**Kick-off: vehicle box for three small reconnaissance helicopters**

A vehicle integrator that equips army reconnaissance units wants a sealed box, mounted outside the vehicle, that launches, takes back, stores and recharges three small camera helicopters. Today a soldier gets out to do this by hand, in view of whoever is being watched. We supply box and aircraft together, about 60 sets a year.

**What it must do**
- Launch and recover from a parked vehicle with the crew inside. An aircraft weighs up to 0.51 kg with its mission module and holds its hover only to within 50 mm.
- Give each aircraft at least 30 minutes in the air.
- Stay within 800 mm wide, 750 mm deep and 500 mm high when shut, fittings included, mating cables not.
- Weigh no more than 90 kg with its aircraft, so that four people can lift it on.
- Keep water out to IP67 when shut, and work from -40 to +49 °C in full sun.
- Survive 10 g road shocks in any direction while travelling.
- On the crew's stop button or a power failure, the aircraft and whatever carries it stay where they are. One person must then be able to open the box by hand with no more than 200 N.

**What it connects to**
- Four M10 bolts from below, on 560 x 440 mm.
- 28 V DC to MIL-STD-1275, and gigabit Ethernet, both through MIL-DTL-38999 size 17 connectors.

**Cost**
Aim for a build cost of 60,000 euros a set, aircraft included. Tooling has to pay back at 60 sets a year.

**Shop and suppliers**
We have machining, welding, printing and electronics assembly in house. Regular suppliers cover castings, forgings, sheet metal, composites, extrusions, rubber, plastics moulding, gear cutting, heat treatment, grinding and coating.

**Design reasoning**

## What the brief turns into

- The hover error of 50 mm has to be made up by the box.
- At 10 g, every kilogram that can move pushes with 98 N. What moves needs a locked travelling position.
- 90 kg is tight for a sealed shell of this size with powered joints in it.

## Catching an aircraft that will not hold still

A two-blade rotor 420 mm across suits a 0.51 kg aircraft. The opening is 632 x 544 mm.

| Way to recover | At the brief's limits | Result |
|---|---|---|
| Fixed pad in the opening | (544 - 420)/2 = 62 mm front and rear; 12 mm left after the hover error | Loses; it also needs a second machine to store the aircraft |
| Arm with six joints in series | Three wrist motors of 0.45 kg add 1.4 kg beside a 0.51 kg aircraft | Loses: slow tip |
| Platform on six screw actuators | 0.87 m/s on a 5 mm lead needs 10,500 rpm | Loses |
| Platform on six cranks | A 100 mm crank at 500 deg/s gives 0.87 m/s; the motors stay below | Chosen |

Each crank turns 120 degrees and lifts its corner through a bent strut. All six together raise the platform by 175 mm.

Two jaws grip the airframe under the mast. Their springs press with about 7 N at the pads, so friction alone would barely hold a 5 N aircraft. Pins on the jaws therefore enter sockets in the airframe. A cone on the platform gathers 4 mm each way.

## Storing three in one box

The platform holds an aircraft from below, so a dock must hold it from above. With the aircraft upright, the docks would hang across the opening. Instead the aircraft lie on their sides, with their rotors towards the rear wall, stacked at 74 mm for bodies 56 mm wide.

A 150 mm swing arm and a pitch joint turn the platform's carrier down to face the docks. A padded lever first lines the blades up with the tail boom.

## Joints: what they need and what they have

Masses are estimates.

| Axis | Needs | Has, rated / peak |
|---|---|---|
| Swing | 22 kg x 9.81 x 0.25 m = 54 N m | 67 / 150 N m |
| Pitch | 21 kg x 9.81 x 0.10 m = 21 N m, platform parked | 24 / 54 N m |
| Each crank, carrier on its side | 5.2 kg x 9.81 x 1.02 in the worst strut x 0.09 m = 4.7 N m | 12 / 30 N m |
| Lid crank | 29 N m at the hinge x 0.70 = 20 N m | 30 N m, slip hub |
| Gripper | 2 x 45 N x 25 mm = 2.3 N m | 3 / 4 N m |
| Padded lever | 0.3 kg x 9.81 x 0.2 m = 0.6 N m | 4 / 6 N m |

Swing and pitch use hollow 100:1 strain wave units with their own output bearings. The cost aim keeps such units out of the six cranks: at 4.7 N m, a 10:1 planetary set is enough. The cranks also share the swing joint's 85 mm motor, so a set buys seven of one type. That motor is larger than the cranks need, and we accept the weight.

## Holding still on the road and without power

The stowed carrier and platform weigh about 21 kg, centred some 115 mm below the swing axis. A 10 g shock gives 21 x 98 x 0.115 = 237 N m, past the swing reducer's 150 N m. So a sprung 12 mm bolt ties the carrier to an eye on the floor, and a 10 mm bolt ties it to the left arm. A fork with 0.5 mm of play a side straddles the eye and takes side shocks.

Swing, pitch and all six cranks have spring-applied brakes. Parked, the platform is held sideways by a pin on the carrier's post. Against lifting off it at 10 g, each crank must hold 4.7 x 98 / 6 = 77 N on an effective 30 mm, or 2.3 N m. The brake holds 0.5 x 10 = 5 N m.

A worm gear motor holds the lid but would also stop a hand from lifting it. A hub that slips at 30 N m solves this: lifting takes (30/0.517 + 32)/0.63 = 143 N, or about 145 N, at the front edge. A hexagon key through the latch cover undoes the latch.

## Shell

| Way to build it | Result |
|---|---|
| Casting | Patterns and machining for 60 a year work against the cost aim |
| Welded sheet | Distortion at the seal face and at the joint seats |
| Screwed aluminium plate | Chosen: no tooling but a die for the side rails, flat faces, about 33 kg without the lid |

The same plates in steel would weigh 33 x 2.9 = 96 kg. Floor, front and rear are 8 mm thick, so an M4 thread in their edge keeps 2 mm of metal on each side. Seams are bedded on sealant. The lid's 15 mm seal bulb is squeezed to 12 mm.

## Materials and processes

| Pieces | Material | Process and what it asks |
|---|---|---|
| Floor, walls, end rails, lid | Aluminium 6061-T6 | Laser-cut plate, drilled in jigs; lid pockets routed |
| Side rails | 6061-T6 | Sawn extrusion, one constant section |
| Carrier, drums, arms, arm brackets, cranks, platform | 6061-T6 | Milled, mostly in two set-ups; rounded pocket corners |
| Joint housings, drum caps, rotor cups | 6061-T6 | Turned in two chuckings |
| Struts | 6061-T6 tube, 18 x 1.5 mm | Bent in temper T4, then aged to T6 |
| Crank drive and lever shafts, knuckles, latch crank | Stainless 303 | Turned or milled |
| Crank output hubs | Stainless 420 | Turned, hardened, ground for the seal lip |
| Strut forks | Phosphor bronze | Turned and milled; run on stainless pins |
| Airframes, docks | ASA | Printed; no tools |
| Main blades | PA6-GF30 | Moulded, gated at the root so that the fibres lie along the pull |
| Rubber pads, gaskets | EPDM | Cut from sheet |

## Aircraft, heat and power

The battery holds 11.1 V x 3.3 Ah = 36.6 Wh. At rated torque the main rotor takes 0.12 N m x 314 rad/s = 38 W and the tail rotor 0.006 N m x 1,676 rad/s = 10 W at their shafts, together about 60 W electrical. The electronics take some 10 W. That gives 36.6/70 = 0.52 h, or 31 minutes.

The packs refuse charge above 45 °C. A light sheet 18 mm above the lid keeps the sun off, and a thermoelectric cooler on the floor blows air through the docks. Fan heaters serve the cold end.

Bought parts include motors, reducers, brakes, bearings, solenoid bolts, chargers, cameras, computer and connectors.

## Cables

One 12 mm harness loops up to a plug on the carrier. A coiled lead of seven turns follows the platform. The stop button drops two contactors in series on the motor supply. The logic supply stays on, so the encoders keep counting.

## Assembly and service

1. Build helicopters, crank drums and platform on the bench.
2. Fit drums and pitch drive to the carrier, then platform, cranks, struts and arms.
3. Hang the arm on the front wall, and docks, lid drive and chargers on the rear wall. Two helicopters go into their docks here.
4. Stand both walls on the floor, and close the sides.
5. Hang the lid, join its link, and set the slip hub.
6. Set the third helicopter on the platform, teach the docks and test for leaks.

A helicopter's battery comes out with its belly, on two screws.

## Check against the brief

| Target | Verdict |
|---|---|
| Three aircraft, launched and recovered from inside | Layout provides it; full cycle to be tested |
| 0.51 kg, hover within 50 mm | Load met: 4.7 N m at a crank, 12 rated; the cranks reach 50 mm aside at mid-lift; the catch is to be tested |
| 30 minutes | 31 calculated at the motors' rated torque, with the battery run flat; to be tested. 30 minutes take 35 of the 36.6 Wh, which leaves next to nothing for cold or ageing: a larger battery or a lower draw is needed |
| 800 x 750 x 500 mm | Met: within 710 x 690 x 460 mm, handles folded, with the lid's cable loop |
| 90 kg | 79 kg estimated; to be weighed |
| IP67 | To be tested |
| -40 to +49 °C, sun | To be tested; the cooler gives 25 W where about 23 W are needed, too close for an estimate: the heat load has to be worked out, and a larger cooler fitted if it grows |
| 10 g | To be tested, the latch above all. The padded lever can swing: 0.3 x 98 x 0.2 = 5.9 N m, against a 4 N m motor without a brake. It needs a travel lock, which isn't in the model yet |
| Held on stop or power failure | Missed: eight brakes hold the joints, but a crank's has little reserve, 5 N m against 4.7, so a moving platform could sink after a stop; the padded lever has none, but carries no aircraft. Before release each crank needs a 1 N m brake, which holds 1 x 10 = 10 N m; its room in the rotor cup and its weight on the pitch joint have to be worked out. The model still has the 0.5 N m brakes |
| Opens by hand, 200 N | Met: 143 N calculated |
| Mounting bolts | Met: four M10 nuts, open from below, on 560 x 440 mm |
| Supply and Ethernet | Connectors met: both MIL-DTL-38999 size 17; surges to be tested |
| 60,000 euros | Not costed; plate shell, printed airframes, planetary cranks and the shared motor serve it. Whether the blade mould (360 blades a year) and the rail die pay back is still to be calculated |

Trade-offs and open points:
- The pitch joint can turn from -90 to +90 degrees, but with the arm raised a crank meets the left arm at about -52. The work uses 0 to about 80, so the controller bars the rest. A fixed stop short of -52 has yet to be added.
- The tail rotor passes the side rail with about 8 mm to spare, and only if the cranks hold the platform aside. The arm's sag and play must be set against this; if they use it up, the cranks have to shift the platform by more than the present 16 mm.
- Pitch torque has little reserve. At the upper dock the carrier leans 65 degrees and the platform reaches some 80 mm out: 21 x 0.91 + 5.2 x 9.81 x 0.08 = 23 N m, against 24. Repeat the sum with weighed parts before release, also for the two lower docks, where the carrier may lean further; above 24 the joint needs a larger reducer.
- Only two of the three chargers run at once.

design.py (build123d, millimetres) builds the pieces and their assembly, and ends with product, the parts list, where each made piece names the folder of its shop programs. Its other words: bodies: what moves as one, the first standing still; joins: how the copies of a body hold; joints: a tree, each at 0 in the pose drawn; stops: copies that meet at the end of a range; loops: pins that close a linkage; couples: gears, screws, belts and cables; springs: their two ends; cables: drawn only; order: each copy with the way it comes from, and how far; show: about six seconds of the product at work; bends: pressed aside as the other moves; yearly: how many are made in a year; spec: the ratings, loads, sizes and flows of such a product; drives: what moves each axis; tools: tool points with their payload; tolerances: datums, sizes and fits that matter, by piece. Part 1 of 6:

FILE: design.py
"""Launch and recovery box for three reconnaissance helicopters: a six-crank capture platform on a swing arm, under a powered lid."""

import math
from collections import defaultdict, namedtuple
from contextlib import contextmanager

from build123d import *


X, Y, Z = Vector(1, 0, 0), Vector(0, 1, 0), Vector(0, 0, 1)
SIDES = (1, -1)
CUT = Mode.SUBTRACT

# ---------------------------------------------------------------- standards
PITCH = {1.6: 0.35, 2: 0.4, 2.5: 0.45, 3: 0.5, 4: 0.7, 5: 0.8, 6: 1, 8: 1.25, 10: 1.5}
CLEARANCE = {1.6: 1.8, 2: 2.4, 2.2: 2.6, 2.5: 2.9, 3: 3.4, 4: 4.5, 5: 5.5, 6: 6.6, 8: 9}
CAP_HEAD = {1.6: (3, 1.5), 2: (3.8, 1.5), 2.5: (4.5, 2), 3: (5.5, 2.5), 4: (7, 3), 5: (8.5, 4), 6: (10, 5), 8: (13, 6)}  # ISO 4762: head, key
BUTTON_HEAD = {3: (5.7, 2), 4: (7.6, 2.5), 5: (9.5, 3), 6: (10.5, 4)}  # ISO 7380: head, key
SUNK_KEY = {3: 2, 4: 2.5, 5: 3, 6: 4, 8: 5}  # ISO 10642
SUNK_HEAD = 2.24  # across, in thread diameters
SCREW_STANDARD = {"Cap": "ISO4762", "Button": "ISO7380", "Countersunk": "ISO10642", "Tapping": "TAPPING"}
BALL_BEARING = {"684": (4, 9, 4), "688": (8, 16, 5), "608": (8, 22, 7), "6902": (15, 28, 7)}  # bore, outside, width
GLANDS = {12: (6.5, 6, 14, 19), 16: (9, 6, 18, 21), 20: (13, 7, 24, 24)}  # EN 62444, pitch 1.5: largest cable, thread length, spanner, height
GLAND_NUT = (15, 3)  # EN 62444 lock nut M12: spanner, height
PRESS, RUN, BOND = 0.02, 0.04, 0.06  # on a diameter: tight, running, and a glue line
LEAD = 0.4  # lead-in chamfer

# ---------------------------------------------------------------- box
WIDTH, DEPTH, RIM = 680, 650, 400
END_WALL, SIDE_WALL, FLOOR = 8, 6, 8
IN_X, IN_Y = WIDTH / 2 - SIDE_WALL, DEPTH / 2 - END_WALL
RAIL_LIP, RAIL_HIGH, RAIL_WIDE = 9, 22, 24  # side rail
END_RAIL_WIDE, END_RAIL_THICK, GUSSET = 45, 10, 20  # the gussets carry the seal round the corners
OPEN_X = WIDTH / 2 - RAIL_WIDE
DECK_WIDE, DECK_THICK, DECK_PITCH, DECK_PAD = 39, 9, 62, (42, 24, 3)
HANDLE_Y, HANDLE_Z, HANDLE_ROD, HANDLE_SPAN, HANDLE_DROP, HANDLE_BEND, HANDLE_GAP = 155, 382, 8, 110, 41, 10, 60
HANDLE_BRACKET, HANDLE_OUT, HANDLE_SCREWS = (89, 17, 13), 4.3, 48
HANDLE_LIP, HANDLE_SWING = (118, 10), 90  # length and top of the lip that stops the bail square to the wall
MOUNT_NUTS = [(x * 280, y * 220) for x in SIDES for y in SIDES]  # M10, to the vehicle
DRAINS, DRAIN = [(x * 300, y * 290) for x in SIDES for y in SIDES], 16  # one lies low at any tilt; they open beside the vehicle's mounting rails
SPARE_HOLES, SIDE_HOLES = [(260, 339), (260, 269)], [(-250, 384), (250, 384)]  # blind, in the front wall and in the side walls
REAR_PORTS = {"Stop socket": (-110, 50, 16), "Vent": (-170, 350, 12), "Aerial socket": (-150, 375, 12), "Gland M12": (258, 368, 12)}  # x, z, thread
FLANGE_SOCKETS, SOCKET_FLANGE, SOCKET_SCREW_PITCH, SOCKET_HOLE = {"Power socket": (-225, 50), "Data socket": (186, 50)}, (33.3, 2.5), 26.97, 26  # MIL-DTL-38999 shell 17, wall mount
REAR_UNITS = {"Input filter": ((96, 54, 20), [(-245, 92)]), "Contactor": ((48, 40, 36), [(-118, 110), (-118, 166)]), "Safety relay": ((56, 70, 28), [(-118, 240)]),
              "Precharge resistor": ((20, 50, 15), [(-182, 138)]), "Edge relay": ((48, 40, 24), [(245, 190)])}  # size, and x and z on the rear wall

# ---------------------------------------------------------------- lid; u runs from the hinge to the free edge
HINGE_Y, HINGE_Z, HINGE_R, HINGE_PIN = 340, 398, 14, 10
LID_OPEN, LID_THICK, LID_OFF = 106, 12, 12
LID_U0, LID_U1, LEAF_U, LEAF_X = 30, 630, 8, 150
KNUCKLE_WIDE, HINGE_BLOCK_WIDE = 17, 32
POCKET_X, POCKET_RIB, POCKET_U, POCKET_PITCH, POCKET_HIGH, POCKET_DEEP, POCKET_R = 291, 16, 85, 64.4, 54.4, 9, 12
POCKET_END, LID_DOTS = 584, [(-34, 531), (24, 531)]  # of the last row; two spare threads
SEAL_X, SEAL_U0, SEAL_U1, SEAL_R, SEAL_BULB, SEAL_TAIL, SEAL_SINK = 322, 45, 618, 35, 15, 13, 2
RETAINER_THICK, TAIL_SQUEEZE = 2, 0.5
PIVOT_CAP, PINCH_WAY = (26, 2), (15, -34)  # the hole under the latch cover, for the lead of the seal's switch strip
LID_PIN_U, LID_PIN_OFF, LID_LINK_X, LID_LINK_THICK = 175, 20, 247.5, 14
LID_DRIVE_Y, LID_DRIVE_Z, LID_CRANK, LID_CRANK_WIDE, LID_TRAVEL = 257, 297, 130, 32, 136.8
LID_PLATE_X, LID_PLATE_THICK, LID_SHAFT = 263, 12, 14
LIMITER, LID_WEB, LID_KEY = (58, 40, 35, 9, 16, 45), 8, (5, 32, 3, 2.3)  # size 01: outside, centring, thread, neck, flange's face, length; the crank between its linings; DIN 6885: width, length, depth in shaft and hub
LID_STOP_X, LID_STOP_THICK, LID_STOP_AT, LID_SWITCH_AT = 220, 12, 78, 52  # the last two along the crank
LATCH_X, LATCH_U, LATCH_CRANK, LATCH_TRAVEL, LATCH_BALL = 114, 446, 34, 110, 26  # the last is its ball's height over the lid
LATCH_BUSH, LATCH_PIN_AT, WORM_AT = (20, 26, 15, 32, 3), 9.5, (6, 12)  # bore, outside, length, flange and its thickness; the cross pin; the worm, in the cover
HOOK_X, HOOK_WIDE, HOOK_U, HOOK_OFF, HOOK_ROD, HOOK_FOOT = 69, 28, 558, 10, (27, 27), 9
HOOK_REACH, HOOK_PIN, HOOK_CHEEK = 57, 8, 5.5  # the pin across its fork bears under the keeper
ROD_STUD, BALL_RING = 65, (5.1, 7, 2)  # a ring on each side of a ball lets its rod end lean by 18 degrees, of which the latch needs 13
BALL_SEAT = 4 + BALL_RING[2]
KEEPER_Z = 385
SHIELD, SHIELD_GAP, SHIELD_WINDOW = (320, 70, 605, 1), 18, (84, 144, 306, 525)  # half width, ends along u, sheet; over the lid; round the latch cover
SHIELD_POSTS = [(x, POCKET_U + k * POCKET_PITCH - (POCKET_PITCH - POCKET_HIGH) / 2) for x in (-295, -160, 0, 160, 295) for k in (1, 4, 7)]  # on the lid's ribs

# ---------------------------------------------------------------- swing arm and carrier
AXIS_Y = -176  # the platform's axis
PITCH_Y, PITCH_Z = -182, 417
ARM, ARM_ANGLE, SWING_TRAVEL = 150, 62, 145
SWING_Y, SWING_Z = PITCH_Y - ARM * math.cos(math.radians(ARM_ANGLE)), PITCH_Z - ARM * math.sin(math.radians(ARM_ANGLE))
RIGHT_ARM_X, RIGHT_ARM_THICK, LEFT_ARM_X, LEFT_ARM_THICK = 166, 12, -145, 16
ARM_HEAD, ARM_HUB, BAR_OFF, BAR = 18, 40, 48, (20, 40)
BRACKET_X, BRACKET_THICK, SWING_BRACKET_THICK = 172, 12, 16
CARRIER_TOP, CARRIER_HIGH, CARRIER_WALL, CARRIER_ROOF = 464, 94, 8, 5
CARRIER_LEFT, CARRIER_RIGHT, CARRIER_FRONT, CARRIER_BACK = -94, 121, -82, 94
CHEEK_TOP, CHEEK_THICK = 434, 20
CHEEK_BUSH = (20, 23, 16.5, 30, 1.5)  # ISO 3547: bore, outside, length, flange and its thickness
CHEEK_RECESS = CHEEK_THICK - CHEEK_BUSH[2] + CHEEK_BUSH[4]  # holds the bush's flange and the shaft's head
SHAFT_HEAD, END_FLOAT = (27, 2.5), 0.5  # of the lever's shaft: across and thick; its play to the carrier and to the flange
PLUG_Y, PLUG_Z = -239.5, 447  # as high as its flange fits under the roof
LEVER_SLOT = 9  # the depth of the pocket in the lever's shaft, for the gear motor's tongue
TRUNNION, PITCH_RANGE, LEVER_TRAVEL, BLADE_STOP = 30, [-90, 90], 120, 73
TRUNNION_DOWELS, TRUNNION_DOWEL = [(10.5 * x, 10.5 * y) for x, y in ((1, 0), (0, 1), (-1, 0), (0, -1))], (5, 24)
LEFT_CHEEK_TOP, LEFT_CHEEK_THICK, EAR_EDGES = 12, 23, (-76, -57, -44, -8)  # from the pitch axis
PITCH_BOLT, CHEEK_SPIGOT, EYE_SLOT = (-60, -24), (26, 6), 4  # from the pitch axis; it sits in the ear's bore; how far the floor's eye leaves its bolt free up and down
LOCK_AT, LOCK_BLOCK, LOCK_EYE = (2, 116, -30), (20, 12, 30), (15, 11, 32)  # the bolt in the carrier; thickness, foot and half length of its block; thickness, radius and half length of its eye
LOCK_PLAY, LOCK_LIP, EYE_LEAD = 0.5, 12, 1.5  # at each side of the eye; thickness of the lip behind it; its lead-in
LOCK_SLOT = LOCK_EYE[0] + 2 * LOCK_PLAY
LOCK_STEPS = ((-40, 12), (-18, 6), (0, 2))  # the floor of the block's slot, clear of the eye's path: where each step starts, and its height
POST_HEAD, POST_HEAD_Z, PARK_PIN = 46, (100, 117, 130), 12  # across its flats; its foot, shoulder and neck
LEVER_X, LEVER_THICK, LEVER_END, LEVER_SLOPE, PAD_LEAN, CAP_FLOOR = 157, 8, (317, 109), 28, 23, 5.5

# The two strain wave joints are built alike
Joint = namedtuple("Joint", "flange flange_thick circle screw body deep face shaft bore output output_circle output_screw input input_circle input_end motor wall")
Motor = namedtuple("Motor", "outside stack long gap bore rim")
BIG_MOTOR, SMALL_MOTOR = Motor(85, 13, 24, 63, 51, 2.2), Motor(60, 10, 19, 43, 33, 1.8)
SWING = Joint(115, 9, 102, 4, 90, 27.5, 21, 35, 29, 76, 57, 4, 42, 35.5, -33.5, BIG_MOTOR, SWING_BRACKET_THICK)
TILT = Joint(84, 7, 74, 3, 64, 28.5, 20, 24, 19, 54, 40, 3, 32, 25.5, -35.5, SMALL_MOTOR, CARRIER_WALL)
STATOR_AT, ROTOR_DRUM, BULKHEAD_AT, BRAKE_AT, SHAFT_END, INLET_AT, CAP_AT = 7, 21, 27.5, 36.5, 69.5, 67, 81  # behind the reducer's input end
BRAKE_LONG, JOINT_CAP, GLAND_FLAT = 24, 5, 10
REAR_SEAT = (22.02, 7.8)  # across and deep: the reducer locates the rotor, so the bearing 608 slides to its own depth, and is bonded there
BOARD_D, BOARD_THICK, BOARD_CIRCLE, SPACER = 56, 1.6, 47, 3

# ---------------------------------------------------------------- capture platform; a along a drum, r outward from the platform's axis
DRUM_R, DRUM_Z, DRUM_HALF, DRUM_D, DRUM_RIB, DRUM_CIRCLE, DRUM_RIBS = 82, 520, 38, 100, 9, 103, (12, 15)  # the last: their count, and the first one's angle
DRUM_FOOT, CAP_PILOT = (-41, 18), (90, 82, 30)  # the foot's edges, along r; outside, bore and end of the sleeve that centres a gear head
WEB, DRIVE_STATOR, PLATE_AT, RING_AT, ROLLER_AT, SEAL_AT, CAP_FACE = 2, 16, 35, 40, 53, 62, 69  # along a
RING_D, RING_CIRCLE, CRANK_RATIO, OUTPUT_SHAFT = 76, 64, 10, 18
SERRATION = (31, 12, 14.2)  # DIN 5481 12 x 14, on the reducer's output shaft: teeth, the hub's bore, the shaft's outside
DRIVE_SEAT, DRIVE_SHAFT, DRIVE_COLLAR = 8.005, (12, 17.5, 22, 37.8), 10  # ground to k5; its end, collar and tip
CUP_SEAT = 8.025  # ground to r6: this press fit carries the motor's torque
SUN_FLAT, BRAKE_FLAT, LEAD_GROOVE = (3, 32.5), 4.3, (3.4, 2, 17)  # off the axis, and start; off the axis; width, depth and start
HUB_SEAT, HUB_LAND = (25, 57.7, ROLLER_AT + 8), (28, ROLLER_AT + 8, CAP_FACE - 2)  # ground, for the crossed roller and the lip seal
CRANK_BRAKE, BRAKE_LEAD, ROLLER_NIP = (44, 18), 255, 0.15  # across, and where it starts; the angle of its lead; the crossed roller stands this proud of its seat
PLUG_GROOVE, LEAD_HOLE, LEAD_HOLES, LEAD_NOTCH = (-6, 6, 6), 5.5, (8, 32), 18  # place, width and depth under a drum's foot; the holes from it, to the board and to the brake; in the cap's sleeve
CRANK_A, CRANK, CRANK_PARK, CRANK_TRAVEL, CRANK_THICK, CRANK_STEP, CRANK_TIP = 70, 100, 57, 120, 12, 25, 9
CRANK_TAIL, CRANK_SLIT, PINCH_AT = (18, 15), (2.5, 16), 11.5  # length and half width of the clamp; width and end of its slit; its screw, behind the axis
KNUCKLE_A, KNEE, UPPER_JOINT = 28, (38, 151, 537), (58, 77, 640)  # a; a, r, z
SEAT_LEAN = (-0.19, 0.55, 0.81)  # of the upper forks, in the platform
STRUT_D, STRUT_WALL, STRUT_BEND = 18, 1.5, 55
FORK_BASE, FORK_SHOULDER, FORK_SHANK, FORK_PIN, CROSS, PLUG_COLLAR = 10, 14, 11, 4, 10, 4
CLOCK_PIN, PLUG_PIN = 5.8, 15  # where dowels set a fork's and a plug's direction
PLATFORM_TOP, PLATFORM_THICK, PLATFORM_LONG, PLATFORM_SHORT, PLATFORM_BEVEL = 665, 23, 79, 95, (7, 12)
HOUSING_DEEP, POST_PAD = 60, 3
JAW_Y, JAW_Z, JAW_WIDE, JAW_FOOT, JAW_MODULE, JAW_PAD = 36, -37.25, 17, 26, 2, 2
JAW_OPEN, JAW_RELEASE = 12, 4  # to catch in flight; to let go in a dock, where the pins then clear by 2.8 and the jaws pass the next helicopter by 2.5
GRIP_Z, GRIP_PINS, GRIP_REACH, SPRING_Z, SPRING_WALL = 53.5, 28, 3.5, -12, 60
CAMERA_AT, COIL_AT, COIL_R, COIL_TURNS = (36, 24), (29, 42), 12, 7
SADDLE_X, SADDLE_CONE = 42.5, (10, 2, 6)  # foot, tip and height of the cone that leads the airframe in

# ---------------------------------------------------------------- helicopter; x forward from the mast, z up from the platform
BODY_HALF, BODY_BACK, BODY_LOW, BODY_TOP, SKIN = 24, -50, 20.5, 61, 1.5
BULKHEAD, BULKHEAD_HALF, BULKHEAD_Z = (34, 49), 28, (10, 95)
NOSE_HALF, HEAD_FOOT, HEAD_SLOPE, HEAD_LONG, HEAD_DEEP = 20, (80, 14), 51, 72, 26
ROTOR_Z, ROTOR_R, BLADE_CHORD, BLADE_PITCH, HUB_HALF, GRIP_LONG, BLADE_BOLT, HORN = 114, 210, 24, 7, 11, 24, 19.5, 7.5
MAST, SWASH_Z, SERVO_R, TOWER_TOP, PITCH_LINK, RAIL_LONG = 4, 83, 16, 72, 26, 112
BODY_DECK, TOWER_SEAT, TOWER_BORE = BODY_TOP - 3, 9.03, 7.6  # under the roof; reamed for the mast's two bonded bearings; between them
COLLECTIVE, LINK_X, LINK_BALL, GRIP_HALF, GRIP_SEAT, FEATHER = 2, -1.5, 3.5, 5, 5.1, (1.8, 8.8)  # stroke each way; a link's plane; the bearing's place in a grip
SWASH_R, SWASH_BALL, SERVO_TOP, SERVO_EYE = 14, 7, 69.5, 74.5  # the ring's three balls; the ball that it tilts on
BOOM_WALL, RAIL_D = 0.5, 2.5
BOOM_Z, BOOM_D, BOOM_X, FIN_X, TAIL_X, TAIL_R, TAIL_ANGLE = 80.5, 8, (-94, -266), -231, -279, 45, 54
LEAD_WAYS = ((-17, 17, 42, 57), (-10, 10, 85.5, 89.5))  # windows in the bulkhead, in y and z: for the power plugs, and over the board for the small plugs
POWER_PLUGS, POWER_PLUG_LONG = {"Battery": (12, -3, 270), "Speed controller": (-5, -3, 270)}, 15.5  # first pins on the flight board's back; the open belly gives a hand room for both
SERVO_PLUGS, RECEIVER_PLUG, VIDEO_PLUG = [(-14.9 + 6.9 * k, 28.5, 180) for k in range(3)], (7.3, 28.5, 180), (-12, 20, 0)  # on its front, under the nose
SINK, SINK_AT = (28, 12, 2, 7), 24  # side, height, base and rows of pins; along the sensor head
RAIL_ENDS, CONTACT = ((-64, 10, 87), (34, 22.5, 87)), (44.5, 70)
EAR_Y, EAR_HALF, FRONT_EAR, REAR_EAR = 23, 4.5, (BULKHEAD[1] + SKIN, 101), (BODY_BACK, 56.5)  # x of the face and z of the eye that a dock's bolt enters

# ---------------------------------------------------------------- docks and cases
DOCK_PLACES = ((139, 270, 8), (147, 196, 5), (149, 122, 1))  # y and z of the platform's top at each dock, and the angle at which it points up
DOCK_PLATE, DOCK_HALF, DOCK_END, DOCK_PLAY, DOCK_RIBS, SLEEVE = (125, 131), 35, 78, 0.3, (-27, 27), (4.3, 6, 6)
RIB_WAY, RIB_WAY_Z = 8, 143  # a bushed cable way through each rib, behind each dock
Solenoid = namedtuple("Solenoid", "d long bolt stroke nose")  # a spring holds its bolt out, and current draws it in
DOCK_LOCK, STOW_LOCK, PITCH_LOCK = Solenoid(10, 24, 3, 4.5, 3), Solenoid(30, 42, 12, 11, LOCK_BLOCK[0]), Solenoid(25, 38, 10, 10, LEFT_CHEEK_THICK + CHEEK_SPIGOT[1])
SOLENOID_THREAD = 5  # length of the threaded nose
CHARGER_CASE, CHARGER_AT, CHARGER_LUG, CHARGER_STEP = (230, 140, 26), (36, 324), (5, 45), (19, 10)  # size; x of its middle, z of its foot; its upstand; room under its front for the upper jaw
POWER_CASE, POWER_AT, POWER_BASE, POWER_BOARD = (142, 102, 68), (-219, 59.5), 10, (116, 76)
GASKET, GASKET_SQUEEZE, HARNESS = 2, 0.5, 12
FLIGHT_BOARD, BOARD_HOLE = (38, 66, 1.6), 2.7
BRANCH_X, FUSE_Y, OUTLET_Y = [30.5 - 10.5 * k for k in range(8)], -17, 3  # five motor branches, then three for logic
FUSES, OUTLETS = [(x - 1.7, FUSE_Y, 90) for x in BRANCH_X], [(x, OUTLET_Y + 2.5, 270) for x in BRANCH_X[:-1]]  # x, y and angle of a part's first pin
MOTOR_INLET, LOGIC_INLET, PLUG_TOPS = (42, -13.4, 270), (-27.5, -32, 180), (38, 31, 26)  # of the XT60, the XT30 and the signal plugs, over the case's back
HEADERS = {"carrier": (14, 13, 0), "docks": (-10, 13, 0), "swing": (-25, 13, 0), "lid": (-39, 13, 0), "computer": (-53, 4, 270)}  # the signal plugs' first pins
COMPUTER, COMPUTER_PLUGS = (-62, 39, 96, 27), (31.5, 20)  # its sides, top and thickness; the height and length of the plug in each side
COOLER, COOLER_AT = (130, 90, 55), (-20, 262)  # on the floor, under the docks
DUCT_X, DUCT_Z, DUCT, DUCT_WALL, HOSE = (-48, -69), 144, (16, 13, 26), 1.3, 20  # cold air to each dock, and back; outside, bore and half length of its tubes
AIR_SLOTS = (-34, -24, 33)  # ends and middle of the slots beside a helicopter's battery
PHASE_ANGLES, PHASE_R, SERVO_INLET = (30, 150, 270), 25.5, (11.6, -22.5, 33)  # at the rim, so that the leads bend outward from under the rotor
CLIP_HIGH, CLIP_X = 6.5, 318  # a cable's middle over the wall that it is tied to; the runs along the floor
STOWED = {"lever": 76, "swing": -SWING_TRAVEL, "pitch": 75, "latch crank": LATCH_TRAVEL}  # the pose in which the box travels: carrier bolted, helicopters in their docks
DOCKING, DOCK_RUN = {"lever": 100, "swing": -119, "pitch": 54}, 56  # the arm stands so while the cranks alone push a helicopter that far into the upper dock
APPROACH, DOCK_MOUTH = {"swing": -124, "pitch": 55}, Pos(0, 66, 249) * Rot(15 - 90, 0, 0)  # the arm and the platform just before that
PASSING = {"swing": -130, "pitch": 62}  # from here the rotor head comes in under the upper air nozzle
UNDER_RAIL = {"swing": -125, "pitch": 68}  # only here has the tail rotor passed the side rail
RIM_SHIFT = (16, 0, 14)  # the cranks hold the platform so far aside while it passes the rim: the tail rotor then clears the rail by 8 at any angle


# ---------------------------------------------------------------- frames
def at(origin=(0, 0, 0), z=Z, x=None):
    """A frame at origin, with these z and x directions."""
    return Plane(origin=Vector(origin), z_dir=z, x_dir=x).location


def point(frame, x=0, y=0, z=0):
    return (frame * Pos(x, y, z)).position


def heading(frame, way=Z):
    return point(frame, *way) - frame.position


def polar(r, angle):
    return r * math.cos(math.radians(angle)), r * math.sin(math.radians(angle))


def ring_of(circle, count, z=0, start=0, way=Z):
    return [at((*polar(circle / 2, start + 360 * k / count), z), way) for k in range(count)]


def spaced(count, pitch, middle=0):
    return [middle + pitch * (k - (count - 1) / 2) for k in range(count)]


def grid(xs, ys):
    return [(x, y) for x in xs for y in ys]


def across(x, y=0, z=0, angle=0):
    """A frame for a plate that stands across the box: z to the right, x turned up by angle from the rear."""
    return at((x, y, z), X, Y) * Rot(0, 0, angle)


def carried(pose):
    """How swing and pitch move the carrier."""
    swing, pitch = (Pos(0, y, z) * Rot(pose[name], 0, 0) * Pos(0, -y, -z) for name, y, z in (("swing", SWING_Y, SWING_Z), ("pitch", PITCH_Y, PITCH_Z)))
    return swing * pitch


HERE, FLIP = Location(), Rot(180, 0, 0)
FRONT = at((0, -IN_Y, 0), -Y, X)
REAR = at((0, DEPTH / 2, 0), -Y, X)
RIGHT = across(IN_X)
HALF_TURN = Rot(0, 0, 180)
SIDE_RAIL = at((WIDTH / 2, 0, RIM), -Y, X)
END_RAIL = Pos(0, -IN_Y + END_RAIL_WIDE / 2, RIM - END_RAIL_THICK)
DECK = Pos(0, (DECK_WIDE - DEPTH) / 2, RIM)
HANDLES = [turn * across(WIDTH / 2, y * HANDLE_Y, HANDLE_Z) for turn in (HERE, HALF_TURN) for y in SIDES]
LID = Pos(0, HINGE_Y, HINGE_Z) * Rot(180 - LID_OPEN, 0, 0) * Pos(0, 0, -LID_OFF)  # z = 0 is its inner face
HINGE_BLOCK_X = WIDTH / 2 - KNUCKLE_WIDE - 1.2 - HINGE_BLOCK_WIDE / 2
LID_PIN = point(LID, LID_LINK_X, LID_PIN_U, LID_PIN_OFF)
LID_ELBOW = Vector(LID_LINK_X, LID_DRIVE_Y, LID_DRIVE_Z + LID_CRANK)
LID_LINK = (LID_PIN - LID_ELBOW).length
LID_DRIVE = across(LID_PLATE_X, LID_DRIVE_Y, LID_DRIVE_Z)
LATCH = Pos(LATCH_X, LATCH_U, 0)
HOOK = across(HOOK_X, HOOK_U, HOOK_OFF)
ROD_X = HOOK_X + HOOK_WIDE + 7  # the ball on the hook
HOOK_TIP = (HOOK_REACH, HINGE_Z + LID_OFF - KEEPER_Z - HOOK_OFF + HOOK_PIN / 2 + 0.1)
HOOK_FORK = (HOOK_REACH - 20, HOOK_REACH + 20, HOOK_CHEEK, HOOK_WIDE - HOOK_CHEEK)  # the gap between its cheeks
LID_STOP = across(LID_STOP_X, LID_DRIVE_Y, LID_DRIVE_Z)
CRANK_BACK = Rot(0, 0, math.degrees(math.asin((18 - 12) / LID_CRANK))) * Pos(18, 0)  # y runs up the back of the open lid's crank
LID_SWITCH = CRANK_BACK * at((4, LID_SWITCH_AT, LID_STOP_THICK / 2), -X)  # in the stop's frame
RIGHT_ARM = across(RIGHT_ARM_X, SWING_Y, SWING_Z, ARM_ANGLE)
LEFT_ARM = across(LEFT_ARM_X, SWING_Y, SWING_Z, ARM_ANGLE) * FLIP
SWING_SEAT_X = RIGHT_ARM_X + RIGHT_ARM_THICK + SWING.face
SWING_JOINT = across(SWING_SEAT_X, SWING_Y, SWING_Z) * FLIP
TILT_JOINT = across(CARRIER_LEFT, PITCH_Y, PITCH_Z) * FLIP
CARRIER = Pos(0, AXIS_Y, CARRIER_TOP)
CHEEK = across(CARRIER_RIGHT, PITCH_Y, PITCH_Z)
LEVER = across(LEVER_X, PITCH_Y, PITCH_Z)
LEVER_TIP = Pos(*LEVER_END) * Rot(0, 0, LEVER_SLOPE)
THIRDS = [Pos(0, AXIS_Y, 0) * Rot(0, 0, 120 * k) for k in range(3)]  # x is a, -y is r
DRUM = at((0, -DRUM_R, DRUM_Z), -X, -Y)
DRIVE_ENDS = (HERE, FLIP * Rot(0, 0, -2 * BRAKE_LEAD))  # the second drive is turned, so that both brake leads come out over the foot
BRAKE_PLUGS = [at((PLUG_GROOVE[0], CARRIER_TOP - DRUM_Z + PLUG_GROOVE[2], s * sum(LEAD_HOLES) / 2), -Y, Z) for s in SIDES]
PLATFORM = Pos(0, AXIS_Y, PLATFORM_TOP)
JAWS = [turn * across(0, -JAW_Y, JAW_Z) for turn in (HERE, HALF_TURN)]
DOCKS = [Pos(0, y, z) * Rot(angle - 90, 0, 0) for y, z, angle in DOCK_PLACES]  # the platform shifts and tilts to reach each
CHARGER = Pos(CHARGER_AT[0], IN_Y - CHARGER_CASE[1] / 2, CHARGER_AT[1])
POWER = at((POWER_AT[0], -IN_Y, POWER_AT[1]), Y, -X)
LOCK = CARRIER * across(*LOCK_AT) * FLIP  # on the block's face, round the bolt
EYE = across(*point(carried(STOWED) * LOCK, z=-LOCK_PLAY))
DOCK_BOLTS = {"front": at((FRONT_EAR[0] + DOCK_PLAY, EAR_Y, FRONT_EAR[1]), X, Y), "rear": at((REAR_EAR[0] - DOCK_PLAY, -EAR_Y, REAR_EAR[1]), -X, Y)}  # beside the blades' leading edges
Way = namedtuple("Way", "thread seat")  # a cable gland's place on a case
CHARGER_WAYS = {name: Way(d, at((s * CHARGER_CASE[0] / 2, y, 13), X * s)) for name, d, s, y in (("power", 16, -1, -3), ("aerial", 12, -1, 42), ("docks", 16, 1, -3), ("computer", 12, 1, 24), ("data", 12, 1, 43))}
POWER_WAYS = {name: Way(12, at((POWER_CASE[0] / 2, y, 56), X)) for name, y in (("motors", -26), ("return", -8), ("logic", 10))}  # every gland lies above the parts in front of it
POWER_WAYS |= {name: Way(d, at((-POWER_CASE[0] / 2, y, 43), -X)) for name, d, y in (("computer", 16, -28), ("lid", 12, -7), ("resistor", 12, 12), ("swing", 12, 31))}
POWER_WAYS |= {name: Way(d, at((x, POWER_CASE[1] / 2, 54), Y)) for name, d, x in (("harness", 20, 24), ("docks", 16, -16))}
LATCH_WAY, COIL_WAY = Way(12, at((6, -104, 14), -Y)), Way(12, Pos(0, 29, 0))  # the second in the carrier's roof
LOCK_WAY = Way(12, at((-40, CARRIER_BACK - CARRIER_WALL, -62), -Y))  # this gland stands inside the carrier
MOTORS_RUN, LOGIC_RUN, DOCKS_RUN, SWING_RUN = 30, 55, 80, 125  # heights of the cables that are tied along the walls
CLIPS = {"Floor-1": [Pos(x, y, FLOOR) for x, y in grid((-CLIP_X, CLIP_X), (-100, 100))], "Side wall-2": [at((-IN_X, 0, z), X, Z) for z in (MOTORS_RUN, LOGIC_RUN, DOCKS_RUN)],
         "Front wall-1": [at((x, -IN_Y, SWING_RUN), Y, Z) for x in (0, 230)], "Rear wall-1": [at((x, IN_Y, 190), -Y, X) for x in (-160, 186, 207)], "Side wall-1": [at((IN_X, 0, MOTORS_RUN), -X, Z)],
         "Lid-1": [LID * Pos(LATCH_X - 6, u, -LID_THICK) * FLIP for u in (110, 250)]}
SENSOR_HEAD = at((HEAD_FOOT[0], 0, HEAD_FOOT[1]), Vector(math.sin(math.radians(HEAD_SLOPE)), 0, -math.cos(math.radians(HEAD_SLOPE))), Y)  # on its front face, y up the slope
TAIL = at((TAIL_X, -2, BOOM_Z), -Y, X)
SPEED_CONTROLLER, VIDEO_RADIO, PROCESSOR = Pos(-32.3, 0, BODY_DECK - 6), at((50, 0, 36), X, Y), SENSOR_HEAD * Pos(0, 27, -HEAD_DEEP)
GRIPS = [turn * Pos(HUB_HALF, 0, ROTOR_Z) * Rot(BLADE_PITCH, 0, 0) for turn in (HERE, HALF_TURN)]
SWASH_ARM = point(GRIPS[0], LINK_X, HORN, 0) - Z * PITCH_LINK  # the ball at a link's lower end
LINK_EYE = at((LINK_X, HORN, 0), -X)  # its upper end, in a grip's frame
SERVO_PIN = at((SERVO_R, 0, SERVO_EYE), -Y, Z)  # this and the next in a servo's frame
SERVO_LINK = at((SWASH_R, 0, SWASH_Z), -Y, Vector(SERVO_R - SWASH_R, 0, SERVO_EYE - SWASH_Z))
SWASH_CENTRE, RECEIVER = Pos(0, 0, SWASH_ARM.Z), Pos(-73, 0, 94)  # the ball lies level with the pitch links' ends
TOP_RAILS = [at((x0, s * y0, z), Vector(x1 - x0, s * (y1 - y0), 0)) * Pos(0, 0, -5) for s in SIDES for (x0, y0, z), (x1, y1, _) in [RAIL_ENDS]]


def leg_points(side):
    """Lower joint, knee and upper joint of one strut, and the way of its seat in the platform."""
    out, down = polar(CRANK, CRANK_PARK)
    low = Vector(side * KNUCKLE_A, -DRUM_R - out, DRUM_Z - down)
    knee, top = (Vector(side * a, -r, z) for a, r, z in (KNEE, UPPER_JOINT))
    return low, knee, top, Vector(side * SEAT_LEAN[0], *SEAT_LEAN[1:]).normalized()


def reach(place):
    """The six cranks' angles that bring the platform from its post to this place."""
    angles = {}
    for n, (third, side) in enumerate(grid(THIRDS, (-1, 1)), 1):
        low, _, top, _ = leg_points(side)
        to = point(third.inverse() * place * PLATFORM.inverse() * third, *top) - Vector(low.X, -DRUM_R, DRUM_Z)
        lean = (to.length ** 2 + CRANK ** 2 - (top - low).length ** 2) / (2 * CRANK * math.hypot(to.Y, to.Z))
        angles[f"crank {n}"] = round(CRANK_PARK - math.degrees(math.acos(lean) - math.atan2(to.Z, -to.Y)), 3)
    return angles


STRUT_LOW, STRUT_UP = ((b - a).length - FORK_SHOULDER - PLUG_COLLAR for a, b in zip(leg_points(1), leg_points(1)[1:3]))
STRUT_ANGLE = (leg_points(1)[1] - leg_points(1)[0]).get_angle(leg_points(1)[2] - leg_points(1)[1])

# ---------------------------------------------------------------- rows of screws: each seat's z points out of the work
Row = namedtuple("Row", "kind d long seats")


def front_seats(places):
    return [at((x, -DEPTH / 2, z), -Y) for x, z in places]


def rear_seats(places):
    return [at((x, DEPTH / 2, z), Y) for x, z in places]


def side_seats(places):
    return [at((WIDTH / 2, y, z), X) for y, z in places]


def top_seats(places, z, way=Z):
    return [at((x, y, z), way) for x, y in places]


def both_ends(row):
    """The row, and its like on the opposite wall."""
    return row._replace(seats=row.seats + [HALF_TURN * s for s in row.seats])


END_FLOOR_SCREWS = both_ends(Row("Countersunk", 3, 16, front_seats(grid(spaced(14, 50), [FLOOR / 2]))))
END_RAIL_SCREWS = both_ends(Row("Countersunk", 3, 16, front_seats(grid(spaced(11, DECK_PITCH), [RIM - END_RAIL_THICK / 2]))))
SIDE_FLOOR_SCREWS = both_ends(Row("Button", 4, 14, side_seats(grid(spaced(14, 46.2), [FLOOR / 2]))))
CORNER_SCREWS = both_ends(Row("Button", 4, 14, side_seats(grid([s * (IN_Y + END_WALL / 2) for s in SIDES], spaced(8, 50, 191)))))
SIDE_RAIL_SCREWS = both_ends(Row("Button", 4, 14, side_seats(grid([-310, -270, -225, *spaced(5, 43), 225, 270, 310], [386]))))
DECK_SCREWS = Row("Countersunk", 4, 14, top_seats(grid(spaced(10, DECK_PITCH), [-302]), RIM + DECK_THICK))
HANDLE_BOLTS = Row("Countersunk", 5, 30, [h * s for h in HANDLES for s in top_seats(grid(spaced(2, HANDLE_SCREWS), [2]), HANDLE_BRACKET[2])])
STOP_SCREWS = Row("Countersunk", 6, 20, front_seats(grid(spaced(2, 2 * BRACKET_X), (352, 382))))
SWING_BRACKET_SCREWS = Row("Countersunk", 5, 20, front_seats(grid([SWING_SEAT_X + SWING_BRACKET_THICK / 2], (268, 338))))
RESISTOR_SCREWS = Row("Countersunk", 5, 14, front_seats(grid((270, 319), (245, 315))))
KEEPER_SCREWS = Row("Countersunk", 4, 16, front_seats(grid([97], (351, 383))))
CLAMP_SCREWS = Row("Countersunk", 3, 14, front_seats(grid((-321, -290), (281, 316))))
POWER_SCREWS = Row("Countersunk", 4, 14, front_seats(grid(spaced(2, 99, -209), (13.5, 63))))
COMPUTER_SCREWS = Row("Countersunk", 4, 14, front_seats(grid((-51, 28), (13.5, 58, 84))))
CHARGER_SCREWS = Row("Cap", 6, 12, [at((x, IN_Y - CHARGER_LUG[0], 361), -Y) for x in spaced(3, 77, CHARGER_AT[0])])
RIB_SCREWS = Row("Button", 4, 16, rear_seats(grid(DOCK_RIBS, (102, 205, 305))))
SOCKET_SCREWS = Row("Cap", 3, 6, [at((x + dx, DEPTH / 2 + SOCKET_FLANGE[1], z + dz), Y) for x, z in FLANGE_SOCKETS.values() for dx, dz in grid(*[spaced(2, SOCKET_SCREW_PITCH)] * 2)])
UNIT_SEATS = {piece: Row("Countersunk", 4, 14, top_seats(grid(spaced(1 + (long > 30), long - 14), spaced(2, wide - 14)), -END_WALL, -Z)) for piece, ((long, wide, _), _) in REAR_UNITS.items()}  # in a unit's frame
UNIT_PLACES = {piece: [at((x, IN_Y, z), -Y, X) for x, z in places] for piece, (_, places) in REAR_UNITS.items()}
UNIT_SCREWS = Row("Countersunk", 4, 14, [place * seat for piece, row in UNIT_SEATS.items() for place in UNIT_PLACES[piece] for seat in row.seats])
EYE_SCREWS = Row("Countersunk", 8, 20, top_seats(grid([EYE.position.X + LOCK_EYE[0] / 2], spaced(2, 44, EYE.position.Y)), 0, -Z))
COOLER_SCREWS = Row("Countersunk", 4, 14, top_seats(grid(spaced(2, COOLER[0] - 14, COOLER_AT[0]), spaced(2, COOLER[1] - 14, COOLER_AT[1])), 0, -Z))
LID_PLATE_SCREWS = Row("Button", 6, 20, rear_seats(grid([LID_PLATE_X + LID_PLATE_THICK / 2], spaced(3, 38, LID_DRIVE_Z - 2))))
LID_STOP_SCREWS = Row("Button", 4, 16, rear_seats(grid([LID_STOP_X + LID_STOP_THICK / 2], (366, 381))))
HINGE_SCREWS = Row("Cap", 5, 16, [at((s * HINGE_BLOCK_X + x, DEPTH / 2 + 9, z), Y) for s in SIDES for x, z in grid((-9, 9), (354, 372))])
FRONT_ROWS = (STOP_SCREWS, SWING_BRACKET_SCREWS, RESISTOR_SCREWS, KEEPER_SCREWS, CLAMP_SCREWS, POWER_SCREWS, COMPUTER_SCREWS)

# in the lid's frame
RETAINER_SCREWS = Row("Button", 3, 8, top_seats(grid((-303, 303), spaced(12, 45, 335.5)) + grid(spaced(13, 48), [76]) + grid([x for x in spaced(13, 48) if not 30 < x < 130], [599]), RETAINER_THICK))
KNUCKLE_SCREWS = Row("Countersunk", 5, 20, top_seats([(s * (WIDTH - KNUCKLE_WIDE) / 2, u) for s in SIDES for u in (17, 30)], -LID_THICK, -Z))
LID_BRACKET_SCREWS = Row("Cap", 5, 12, top_seats(grid([274], spaced(2, 44, LID_PIN_U)), 6))
HOOK_BRACKET_SCREWS = Row("Cap", 4, 12, top_seats(grid(spaced(2, HOOK_WIDE + HOOK_FOOT + 0.2, HOOK_X + HOOK_WIDE / 2), spaced(2, 36, HOOK_U)), 6))
BLANKING_SCREWS = Row("Cap", 3, 6, top_seats([(132, 481), (132, 491), (LATCH_X, LATCH_U - 21)], 0))
SHIELD_SCREWS = Row("Button", 4, 25, top_seats(SHIELD_POSTS, -LID_THICK - SHIELD_GAP - SHIELD[3], -Z))
LATCH_MOTOR_SCREWS = Row("Countersunk", 4, 18, [LATCH * s for s in top_seats(grid((-16, 16), (-14, 14)), 0)])
LATCH_COVER_SCREWS = Row("Button", 3, 8, [LATCH * s for s in top_seats(grid((-29, 29), (-108.5, -37, 16)), -LID_THICK - 3, -Z)])
LID_MOTOR_SCREWS = Row("Countersunk", 6, 20, top_seats(grid((-28, 28), (-28, 28)), 0, -Z))
PIVOT_CAP_SCREWS = Row("Cap", 2, 5, ring_of(20, 4, LID_LINK_THICK + PIVOT_CAP[1], 45))  # in the link's frame

# in the carrier's frame
CARRIER_PLAN = [(CARRIER_LEFT, CARRIER_FRONT), (CARRIER_RIGHT, CARRIER_FRONT), (CARRIER_RIGHT, 22), (74, CARRIER_BACK), (-70, CARRIER_BACK), (CARRIER_LEFT, 53)]
DRUM_SCREWS = Row("Countersunk", 5, 14, [Rot(0, 0, 120 * k) * s for k in range(3) for s in top_seats(grid((-15, 15), (-49, -65)), -CARRIER_ROOF, -Z)])
POST_SCREW = Row("Countersunk", 6, 20, top_seats([(0, 0)], -CARRIER_ROOF, -Z))
LOCK_SCREWS = Row("Cap", 8, 20, [at((LOCK_AT[0] - LOCK_BLOCK[0] / 2, CARRIER_BACK + LOCK_BLOCK[1], z), Y) for z in spaced(2, 44, LOCK_AT[2])])
CARRIER_COVER_SCREWS = Row("Button", 3, 8, top_seats(grid((-70, -15, 40, 90), [CARRIER_FRONT + 4]) + grid((-50, 2, 54), [CARRIER_BACK - 4]) + grid([CARRIER_LEFT + 4], (-50, 38)) + grid([CARRIER_RIGHT - 4], (-45, 5)) + [(94.1, 55.8)], -CARRIER_HIGH - 2, -Z))
CHEEK_HOLES = [(-49, 11), (-49, -9), (-33, 11), (-33, -9), (-19, 11)]
RIGHT_CHEEK_SCREWS = Row("Button", 4, 25, top_seats(CHEEK_HOLES, CHEEK_THICK))
LEFT_CHEEK_SCREWS = Row("Countersunk", 5, 35, top_seats([(-50.5, 4), (-50.5, -40.5), (-69.5, -40.5)], 0, -Z))
LEFT_CHEEK = across(-CARRIER_RIGHT - LEFT_CHEEK_THICK, PITCH_Y, PITCH_Z)
EAR_LOW = CARRIER_TOP - CARRIER_HIGH - PITCH_Z
PLUG = at((CARRIER_LEFT, PLUG_Y, PLUG_Z), -X, Y)  # y points down
PLUG_SCREWS = Row("Cap", 3, 6, top_seats(grid(*[spaced(2, SOCKET_SCREW_PITCH)] * 2), SOCKET_FLANGE[1]))  # in the plug's frame
LEVER_MOTOR_SCREWS = Row("Countersunk", 3, 12, ring_of(28, 4, 0, 0))

PAD_SCREWS = Row("Cap", 4, 12, [LEVER_TIP * s for s in top_seats(grid([-14], (9, 24)), -6, -Z)])

# in an arm's frame
BAR_SCREWS = [Row("Countersunk", 8, 30, top_seats(grid([-BAR_OFF], (-11, 11)), t)) for t in (RIGHT_ARM_THICK, LEFT_ARM_THICK)]
ARM_COVER_SCREWS = Row("Button", 3, 8, top_seats(grid(spaced(3, 27, 81), [51]) + grid(spaced(4, 32, 81), [16]), LEFT_ARM_THICK + 2))
TRUNNION_SCREW = Row("Countersunk", 6, 25, top_seats([(ARM, 0)], LEFT_ARM_THICK))

# in a crank drive's frame
CAP_SCREWS = Row("Cap", 4, 12, ring_of(DRUM_CIRCLE, DRUM_RIBS[0], DRUM_HALF + 4, DRUM_RIBS[1]))
RING_SCREWS = Row("Countersunk", 3, 25, ring_of(RING_CIRCLE, 4, PLATE_AT, 45, -Z))
CRANK_BRAKE_SCREWS = Row("Countersunk", 3, 10, ring_of(34, 3, RING_AT, 30))
HEEL_SCREW = Row("Countersunk", 5, 10, [Rot(0, 0, CRANK_PARK) * Pos(-4, -44, CRANK_THICK)])  # this and the next in a left crank's frame
PINCH_SCREW = Row("Cap", 5, 25, [at((-PINCH_AT, CRANK_TAIL[1] - 5, CRANK_THICK / 2), Y)])
BOARD_SCREWS = Row("Cap", 2.5, 8, ring_of(BOARD_CIRCLE, 3, BOARD_THICK, 90))  # in the board's frame
DRIVE_BOARD = Pos(0, 0, WEB + SPACER)
END_SCREW, AXLE_SCREW = Row("Button", 4, 8, [Pos(0, 0, 1)]), Row("Button", 5, 8, [Pos(0, 0, 1.5)])  # over a washer
SHAFT_CAP_SCREW = Row("Button", 5, 12, [Pos(0, 0, CAP_FLOOR)])
BALL_SCREW = Row("Cap", 5, 20, [Pos(0, 0, BALL_SEAT)])  # through a rod end

# in the platform's frame
FRAME_SCREWS = Row("Countersunk", 3, 30, top_seats(grid((-13.5, 13.5), (-16, 16)), 0))
SERVO_SCREWS = Row("Countersunk", 3, 30, top_seats(grid((27, 40), (-32, -10)), 0))
HOUSING_SCREWS = Row("Cap", 3, 12, top_seats([(-49, 26), (-49, -26), (45, 7)], -PLATFORM_THICK - 6, -Z))
POD_SCREWS = Row("Tapping", 2.2, 6.5, [at((55, y, z), X) for y, z in ((-24, -47), (0, -57), (24, -47))])

# in the helicopter's frame
BELLY_SCREWS = Row("Tapping", 2.2, 6.5, top_seats([(BODY_BACK + 3.5, 0), (BULKHEAD[0] - 3, 0)], BODY_LOW - SKIN, -Z))
NOSE_SCREWS = Row("Tapping", 2.2, 6.5, [at((BULKHEAD[1] + SKIN, y, z), X) for y, z in grid((-24, 24), (22, 80))])
CONE_SCREWS = Row("Tapping", 2.2, 6.5, top_seats(grid([-41], (-16, 16)), BODY_TOP + 2))
MAIN_MOTOR_SCREWS = Row("Cap", 2, 5, ring_of(19, 3, BODY_TOP, 0))
TAIL_MOTOR_SCREWS = Row("Cap", 1.6, 4, top_seats([(0, 4), (0, -4)], -2, -Z))
FLIGHT = at((BULKHEAD[0] + 7.5, 0, 52), X, Y)
FLIGHT_SCREWS = Row("Tapping", 2.2, 6.5, top_seats([(-15.5, -29.5), (15.5, 29.5)], FLIGHT_BOARD[2]))
BLADE_SCREW = Row("Cap", 2, 10, top_seats([(BLADE_BOLT, 0)], GRIP_HALF))  # this and the next two in a grip's frame
FEATHER_SCREW = Row("Cap", 2, 12, [at((FEATHER[1] + 0.2, 0, 0), X)])
LINK_SCREW = Row("Cap", 1.6, 6, [at((2 * LINK_X - 0.3, HORN, 0), -X)])
SERVO_SCREW = Row("Cap", 1.6, 6, [SERVO_PIN * Pos(0, 0, 1.8)])
SERVO_TURNS = [Rot(0, 0, 60 + 120 * k) for k in range(3)]
DOCK_SCREWS = Row("Cap", 4, 12, top_seats(grid(DOCK_RIBS, (-24, 24)), DOCK_PLATE[0], -Z))
HEATER_SCREWS = Row("Countersunk", 3, 12, top_seats([(16, 16), (-16, -16)], DOCK_PLATE[0], -Z))

# in a case's frame
CHARGER_LID_SCREWS = Row("Button", 3, 8, top_seats(grid(spaced(4, 66), (-66, 60.5)) + grid((-111, 111), (-51, 30)), CHARGER_CASE[2] + GASKET - GASKET_SQUEEZE + 2))
MODULES = [("Charger", (x, -27), (62, 40, 16)) for x in spaced(3, 66)] + [("Radio", (-40, 28), (96, 54, 16)), ("Ethernet switch", (48, 28), (60, 54, 16))]
MODULE_SEATS = Row("Countersunk", 3, 8, top_seats([(s * 22, s * 14) for s in SIDES], -4, -Z))  # in a module's frame
MODULE_SCREWS = MODULE_SEATS._replace(seats=[Pos(*place, 4) * s for _, place, _ in MODULES for s in MODULE_SEATS.seats])
POWER_LID_SCREWS = Row("Button", 3, 8, top_seats(grid((-58, 0, 58), (-47, 47)) + grid((-67, 67), [0]), POWER_CASE[2] + GASKET - GASKET_SQUEEZE + 2))
POWER_BOARD_AT = Pos(0, 0, POWER_BASE + SPACER)
POWER_BOARD_SCREWS = Row("Cap", 2.5, 8, top_seats(grid(spaced(2, POWER_BOARD[0] - 10), spaced(2, POWER_BOARD[1] - 10)), BOARD_THICK))


def joint_rows(j):
    """Screws of a strain wave joint: through its flange, into its input end, through the brake, and round the cap."""
    cap = j.input_end - CAP_AT - JOINT_CAP
    return (Row("Cap", j.screw, 5 * round((j.flange_thick + j.wall + 2 * j.screw + 1) / 5), ring_of(j.circle, 12, j.flange_thick, 15)),
            Row("Cap", 3, 25, ring_of(j.input_circle, 6, j.input_end - ROTOR_DRUM, 0, -Z)),
            Row("Cap", 3, 30, ring_of(48, 3, j.input_end - BRAKE_AT - BRAKE_LONG, 30, -Z)),
            Row("Cap", 3, 10, ring_of(j.motor.outside + 6, 6, cap, 30, -Z)))


def joint_way(j):
    """The gland through a joint's housing, between its brake and its board."""
    return Way(12, at((j.motor.outside / 2 + 5, 0, j.input_end - INLET_AT), X, Z))


SWING_OUTPUT_SCREWS = Row("Cap", 4, 16, ring_of(SWING.output_circle, 12, 2, -ARM_ANGLE, -Z))  # in the arm's frame
TILT_OUTPUT_SCREWS = Row("Countersunk", 3, 10, ring_of(TILT.output_circle, 12, 5))  # in the trunnion's frame


# ---------------------------------------------------------------- features, for use inside BuildPart
def outline(points, r=0):
    """A closed outline; r rounds every corner, and a third number in a point rounds that one."""
    with BuildSketch(mode=Mode.PRIVATE) as sketch:
        ring = [tuple(p[:2]) for p in points]
        if sum(a[0] * b[1] - b[0] * a[1] for a, b in zip(ring, ring[1:] + ring[:1])) < 0:
            ring.reverse()
        Polygon(*ring, align=None)
        for p in points:
            if radius := p[2] if len(p) > 2 else r:
                fillet(sketch.vertices().sort_by_distance((p[0], p[1], 0))[0], radius)
    return sketch.sketch


def rectangle(x0, x1, y0, y1, r=0):
    return outline([(x0, y0), (x1, y0), (x1, y1), (x0, y1)], r)


def discs(d, places=((0, 0),)):
    with BuildSketch(mode=Mode.PRIVATE) as sketch:
        with Locations(*places):
            Circle(d / 2)
    return sketch.sketch


def lobe(r0, r1, long):
    """A link's outline: round ends at the origin and at long on x, joined by tangents."""
    lean = math.degrees(math.acos((r0 - r1) / long))
    (ax, ay), (bx, by) = polar(r0, lean), polar(r1, lean)
    with BuildSketch(mode=Mode.PRIVATE) as sketch:
        with BuildLine():
            Line((ax, ay), (long + bx, by))
            ThreePointArc((long + bx, by), (long + r1, 0), (long + bx, -by))
            Line((long + bx, -by), (ax, -ay))
            ThreePointArc((ax, -ay), (-r0, 0), (ax, ay))
        make_face()
    return sketch.sketch


def serration(play=0):
    """The teeth of the crank's shaft, grown by play on the diameter; one points along -x."""
    teeth, bore, outside = SERRATION
    return [polar((d + play) / 2, 180 + (k + turn) * 360 / teeth) for k in range(teeth) for d, turn in ((outside, 0), (bore - play, 0.5))]


def blended(sketch, r):
    """Rounds the inside corners where outlines join, as a cutter leaves them."""
    return offset(offset(sketch, r, mode=Mode.PRIVATE), -r, mode=Mode.PRIVATE)


def pad(sketch, z0, z1, mode=Mode.ADD, frame=HERE):
    """Extrudes a sketch from z0 to z1 of the frame."""
    extrude(sketch.moved(frame * Pos(0, 0, z0)), amount=z1 - z0, dir=heading(frame), mode=mode)


def block(x0, x1, y0, y1, z0, z1, mode=Mode.ADD, r=0, frame=HERE):
    pad(rectangle(x0, x1, y0, y1, r), z0, z1, mode, frame)


def rod(d, z0, z1, mode=Mode.ADD, frame=HERE, places=((0, 0),)):
    pad(discs(d, places), z0, z1, mode, frame)


def turned(profile, mode=Mode.ADD, frame=HERE):
    """Revolves an outline of (diameter, z) about the frame's z."""
    section = outline([(p[0] / 2, *p[1:]) for p in profile]).moved(frame * Plane.XZ.location)
    revolve(section.faces(), Axis(frame.position, heading(frame)), mode=mode)


def drilled(d, deep, seats):
    with Locations(*seats):
        Cylinder(d / 2, deep, align=(Align.CENTER, Align.CENTER, Align.MAX), mode=CUT)


def seats_in(row, frame):
    return [frame.inverse() * seat for seat in row.seats]


def cleared(row, frame=HERE):
    """Clearance holes, and countersinks, for a row of screws; frame is the piece's place among them."""
    seats, head = seats_in(row, frame), SUNK_HEAD * row.d / 2
    drilled(CLEARANCE[row.d], row.long, seats)
    if row.kind == "Countersunk":
        with Locations(*seats):
            Cone(row.d / 2, head, head - row.d / 2, align=(Align.CENTER, Align.CENTER, Align.MAX), mode=CUT)


def tapped(row, frame=HERE, past=None):
    """Threads for a row of screws, drilled past their tips; pilot holes for tapping screws."""
    if row.kind == "Tapping":
        drilled(1.7, row.long + 1, seats_in(row, frame))
    else:
        drilled(row.d, row.long + (round(3.5 * PITCH[row.d], 1) if past is None else past), seats_in(row, frame))


def gland_threads(*ways):
    for thread, seat in ways:
        drilled(thread, 9.5, [seat])


def moved_row(row, frame):
    return row._replace(seats=[frame * seat for seat in row.seats])


def bored(d, z0, z1, place=(0, 0)):
    """A close bore, with a lead-in at its upper mouth."""
    turned([(0, z0), (d, z0), (d, z1 - LEAD), (d + 2 * LEAD, z1), (0, z1)], CUT, Pos(*place))


SIDE_VIEW = Plane.XZ.location  # sketches in x and z; its own z points to -y
END_VIEW = Plane.YZ.location  # sketches in y and z; its own z points to +x


# ================================================================ box
def make_floor():
    with BuildPart() as floor:
        block(-IN_X, IN_X, -IN_Y, IN_Y, 0, FLOOR)
        tapped(END_FLOOR_SCREWS)
        tapped(SIDE_FLOOR_SCREWS)
        rod(16 - PRESS, 0, FLOOR, CUT, places=MOUNT_NUTS)
        rod(DRAIN, 0, FLOOR, CUT, places=DRAINS)
        cleared(EYE_SCREWS)
        cleared(COOLER_SCREWS)
    return floor.part


def end_wall(frame):
    """The plate that front and rear wall share, with its edge screws."""
    step = RIM - RAIL_LIP
    pad(outline([(-IN_X, 0), (IN_X, 0), (IN_X, step), (WIDTH / 2, step), (WIDTH / 2, RIM), (-WIDTH / 2, RIM), (-WIDTH / 2, step), (-IN_X, step)]), 0, END_WALL)
    for row in (END_FLOOR_SCREWS, END_RAIL_SCREWS):
        cleared(row, frame)
    tapped(CORNER_SCREWS, frame)


def make_front_wall():
    with BuildPart() as wall:
        end_wall(FRONT)
        for row in FRONT_ROWS:
            cleared(row, FRONT)
        drilled(10, 4, top_seats(SPARE_HOLES, END_WALL))
    return wall.part


def make_rear_wall():
    with BuildPart() as wall:
        end_wall(REAR)
        for row in (RIB_SCREWS, LID_PLATE_SCREWS, LID_STOP_SCREWS, UNIT_SCREWS):
            cleared(row, REAR)
        for row in (HINGE_SCREWS, CHARGER_SCREWS, SOCKET_SCREWS):
            tapped(row, REAR)
        rod(SOCKET_HOLE, 0, END_WALL, CUT, places=FLANGE_SOCKETS.values())
        for x, z, d in REAR_PORTS.values():
            rod(d, 0, END_WALL, CUT, places=[(x, z)])
    return wall.part


def make_side_wall():
    with BuildPart() as wall:
        block(-DEPTH / 2, DEPTH / 2, 0, RIM - RAIL_LIP, 0, SIDE_WALL)
        for row in (SIDE_FLOOR_SCREWS, CORNER_SCREWS, SIDE_RAIL_SCREWS, HANDLE_BOLTS):
            cleared(row, RIGHT)
        drilled(6, 3, top_seats(SIDE_HOLES, SIDE_WALL))
    return wall.part


SIDE_RAIL_SECTION = [(0, 0), (-RAIL_WIDE, 0), (-RAIL_WIDE, -RAIL_HIGH), (-SIDE_WALL, -RAIL_HIGH), (-SIDE_WALL, -RAIL_LIP), (0, -RAIL_LIP)]


def make_side_rail():
    with BuildPart() as rail:
        pad(outline(SIDE_RAIL_SECTION), -IN_Y, IN_Y)
        tapped(SIDE_RAIL_SCREWS, SIDE_RAIL)
        tapped(HANDLE_BOLTS, SIDE_RAIL)
    return rail.part


def make_end_rail():
    half = END_RAIL_WIDE / 2
    right = [(OPEN_X, -half), (OPEN_X, half + GUSSET + 3), (OPEN_X - 3, half + GUSSET + 3), (OPEN_X - GUSSET - 6, half, 10)]
    with BuildPart() as rail:
        pad(outline(right + [(-p[0], *p[1:]) for p in reversed(right)]), 0, END_RAIL_THICK)
        tapped(END_RAIL_SCREWS, END_RAIL)
        tapped(DECK_SCREWS, END_RAIL)
    return rail.part


def make_deck():
    long, wide, high = DECK_PAD
    with BuildPart() as deck:
        block(-WIDTH / 2, WIDTH / 2, -DECK_WIDE / 2, DECK_WIDE / 2, 0, DECK_THICK)
        for x in spaced(11, DECK_PITCH):
            block(x - long / 2, x + long / 2, -wide / 2, wide / 2, DECK_THICK, DECK_THICK + high, r=2)
        cleared(DECK_SCREWS, DECK)
    return deck.part


def make_handle():
    half, gap = HANDLE_SPAN / 2, HANDLE_GAP / 2
    with BuildPart() as handle:
        with BuildLine() as path:
            FilletPolyline((gap, 0), (half, 0), (half, -HANDLE_DROP), (-half, -HANDLE_DROP), (-half, 0), (-gap, 0), radius=HANDLE_BEND)
        sweep(discs(HANDLE_ROD).moved(at((gap, 0, 0), X)), path.line)
    return handle.part


def make_handle_bracket():
    (long, high, thick), (lip, top), stop = HANDLE_BRACKET, HANDLE_LIP, HANDLE_ROD / 2 + 0.03
    right = [(long / 2, top - high, 1), (long / 2, stop, 2), (lip / 2, stop, 1), (lip / 2, top, 1)]
    with BuildPart() as bracket:
        pad(outline(right + [(-x, y, r) for x, y, r in reversed(right)]), 0, thick)
        for s in SIDES:  # the handle's ends turn in these
            block(s * (HANDLE_GAP / 2 - 1.5), s * long, -stop - 0.2, stop, 0, HANDLE_OUT + stop + 0.1, CUT, r=2)
        cleared(HANDLE_BOLTS, HANDLES[0])
    return bracket.part
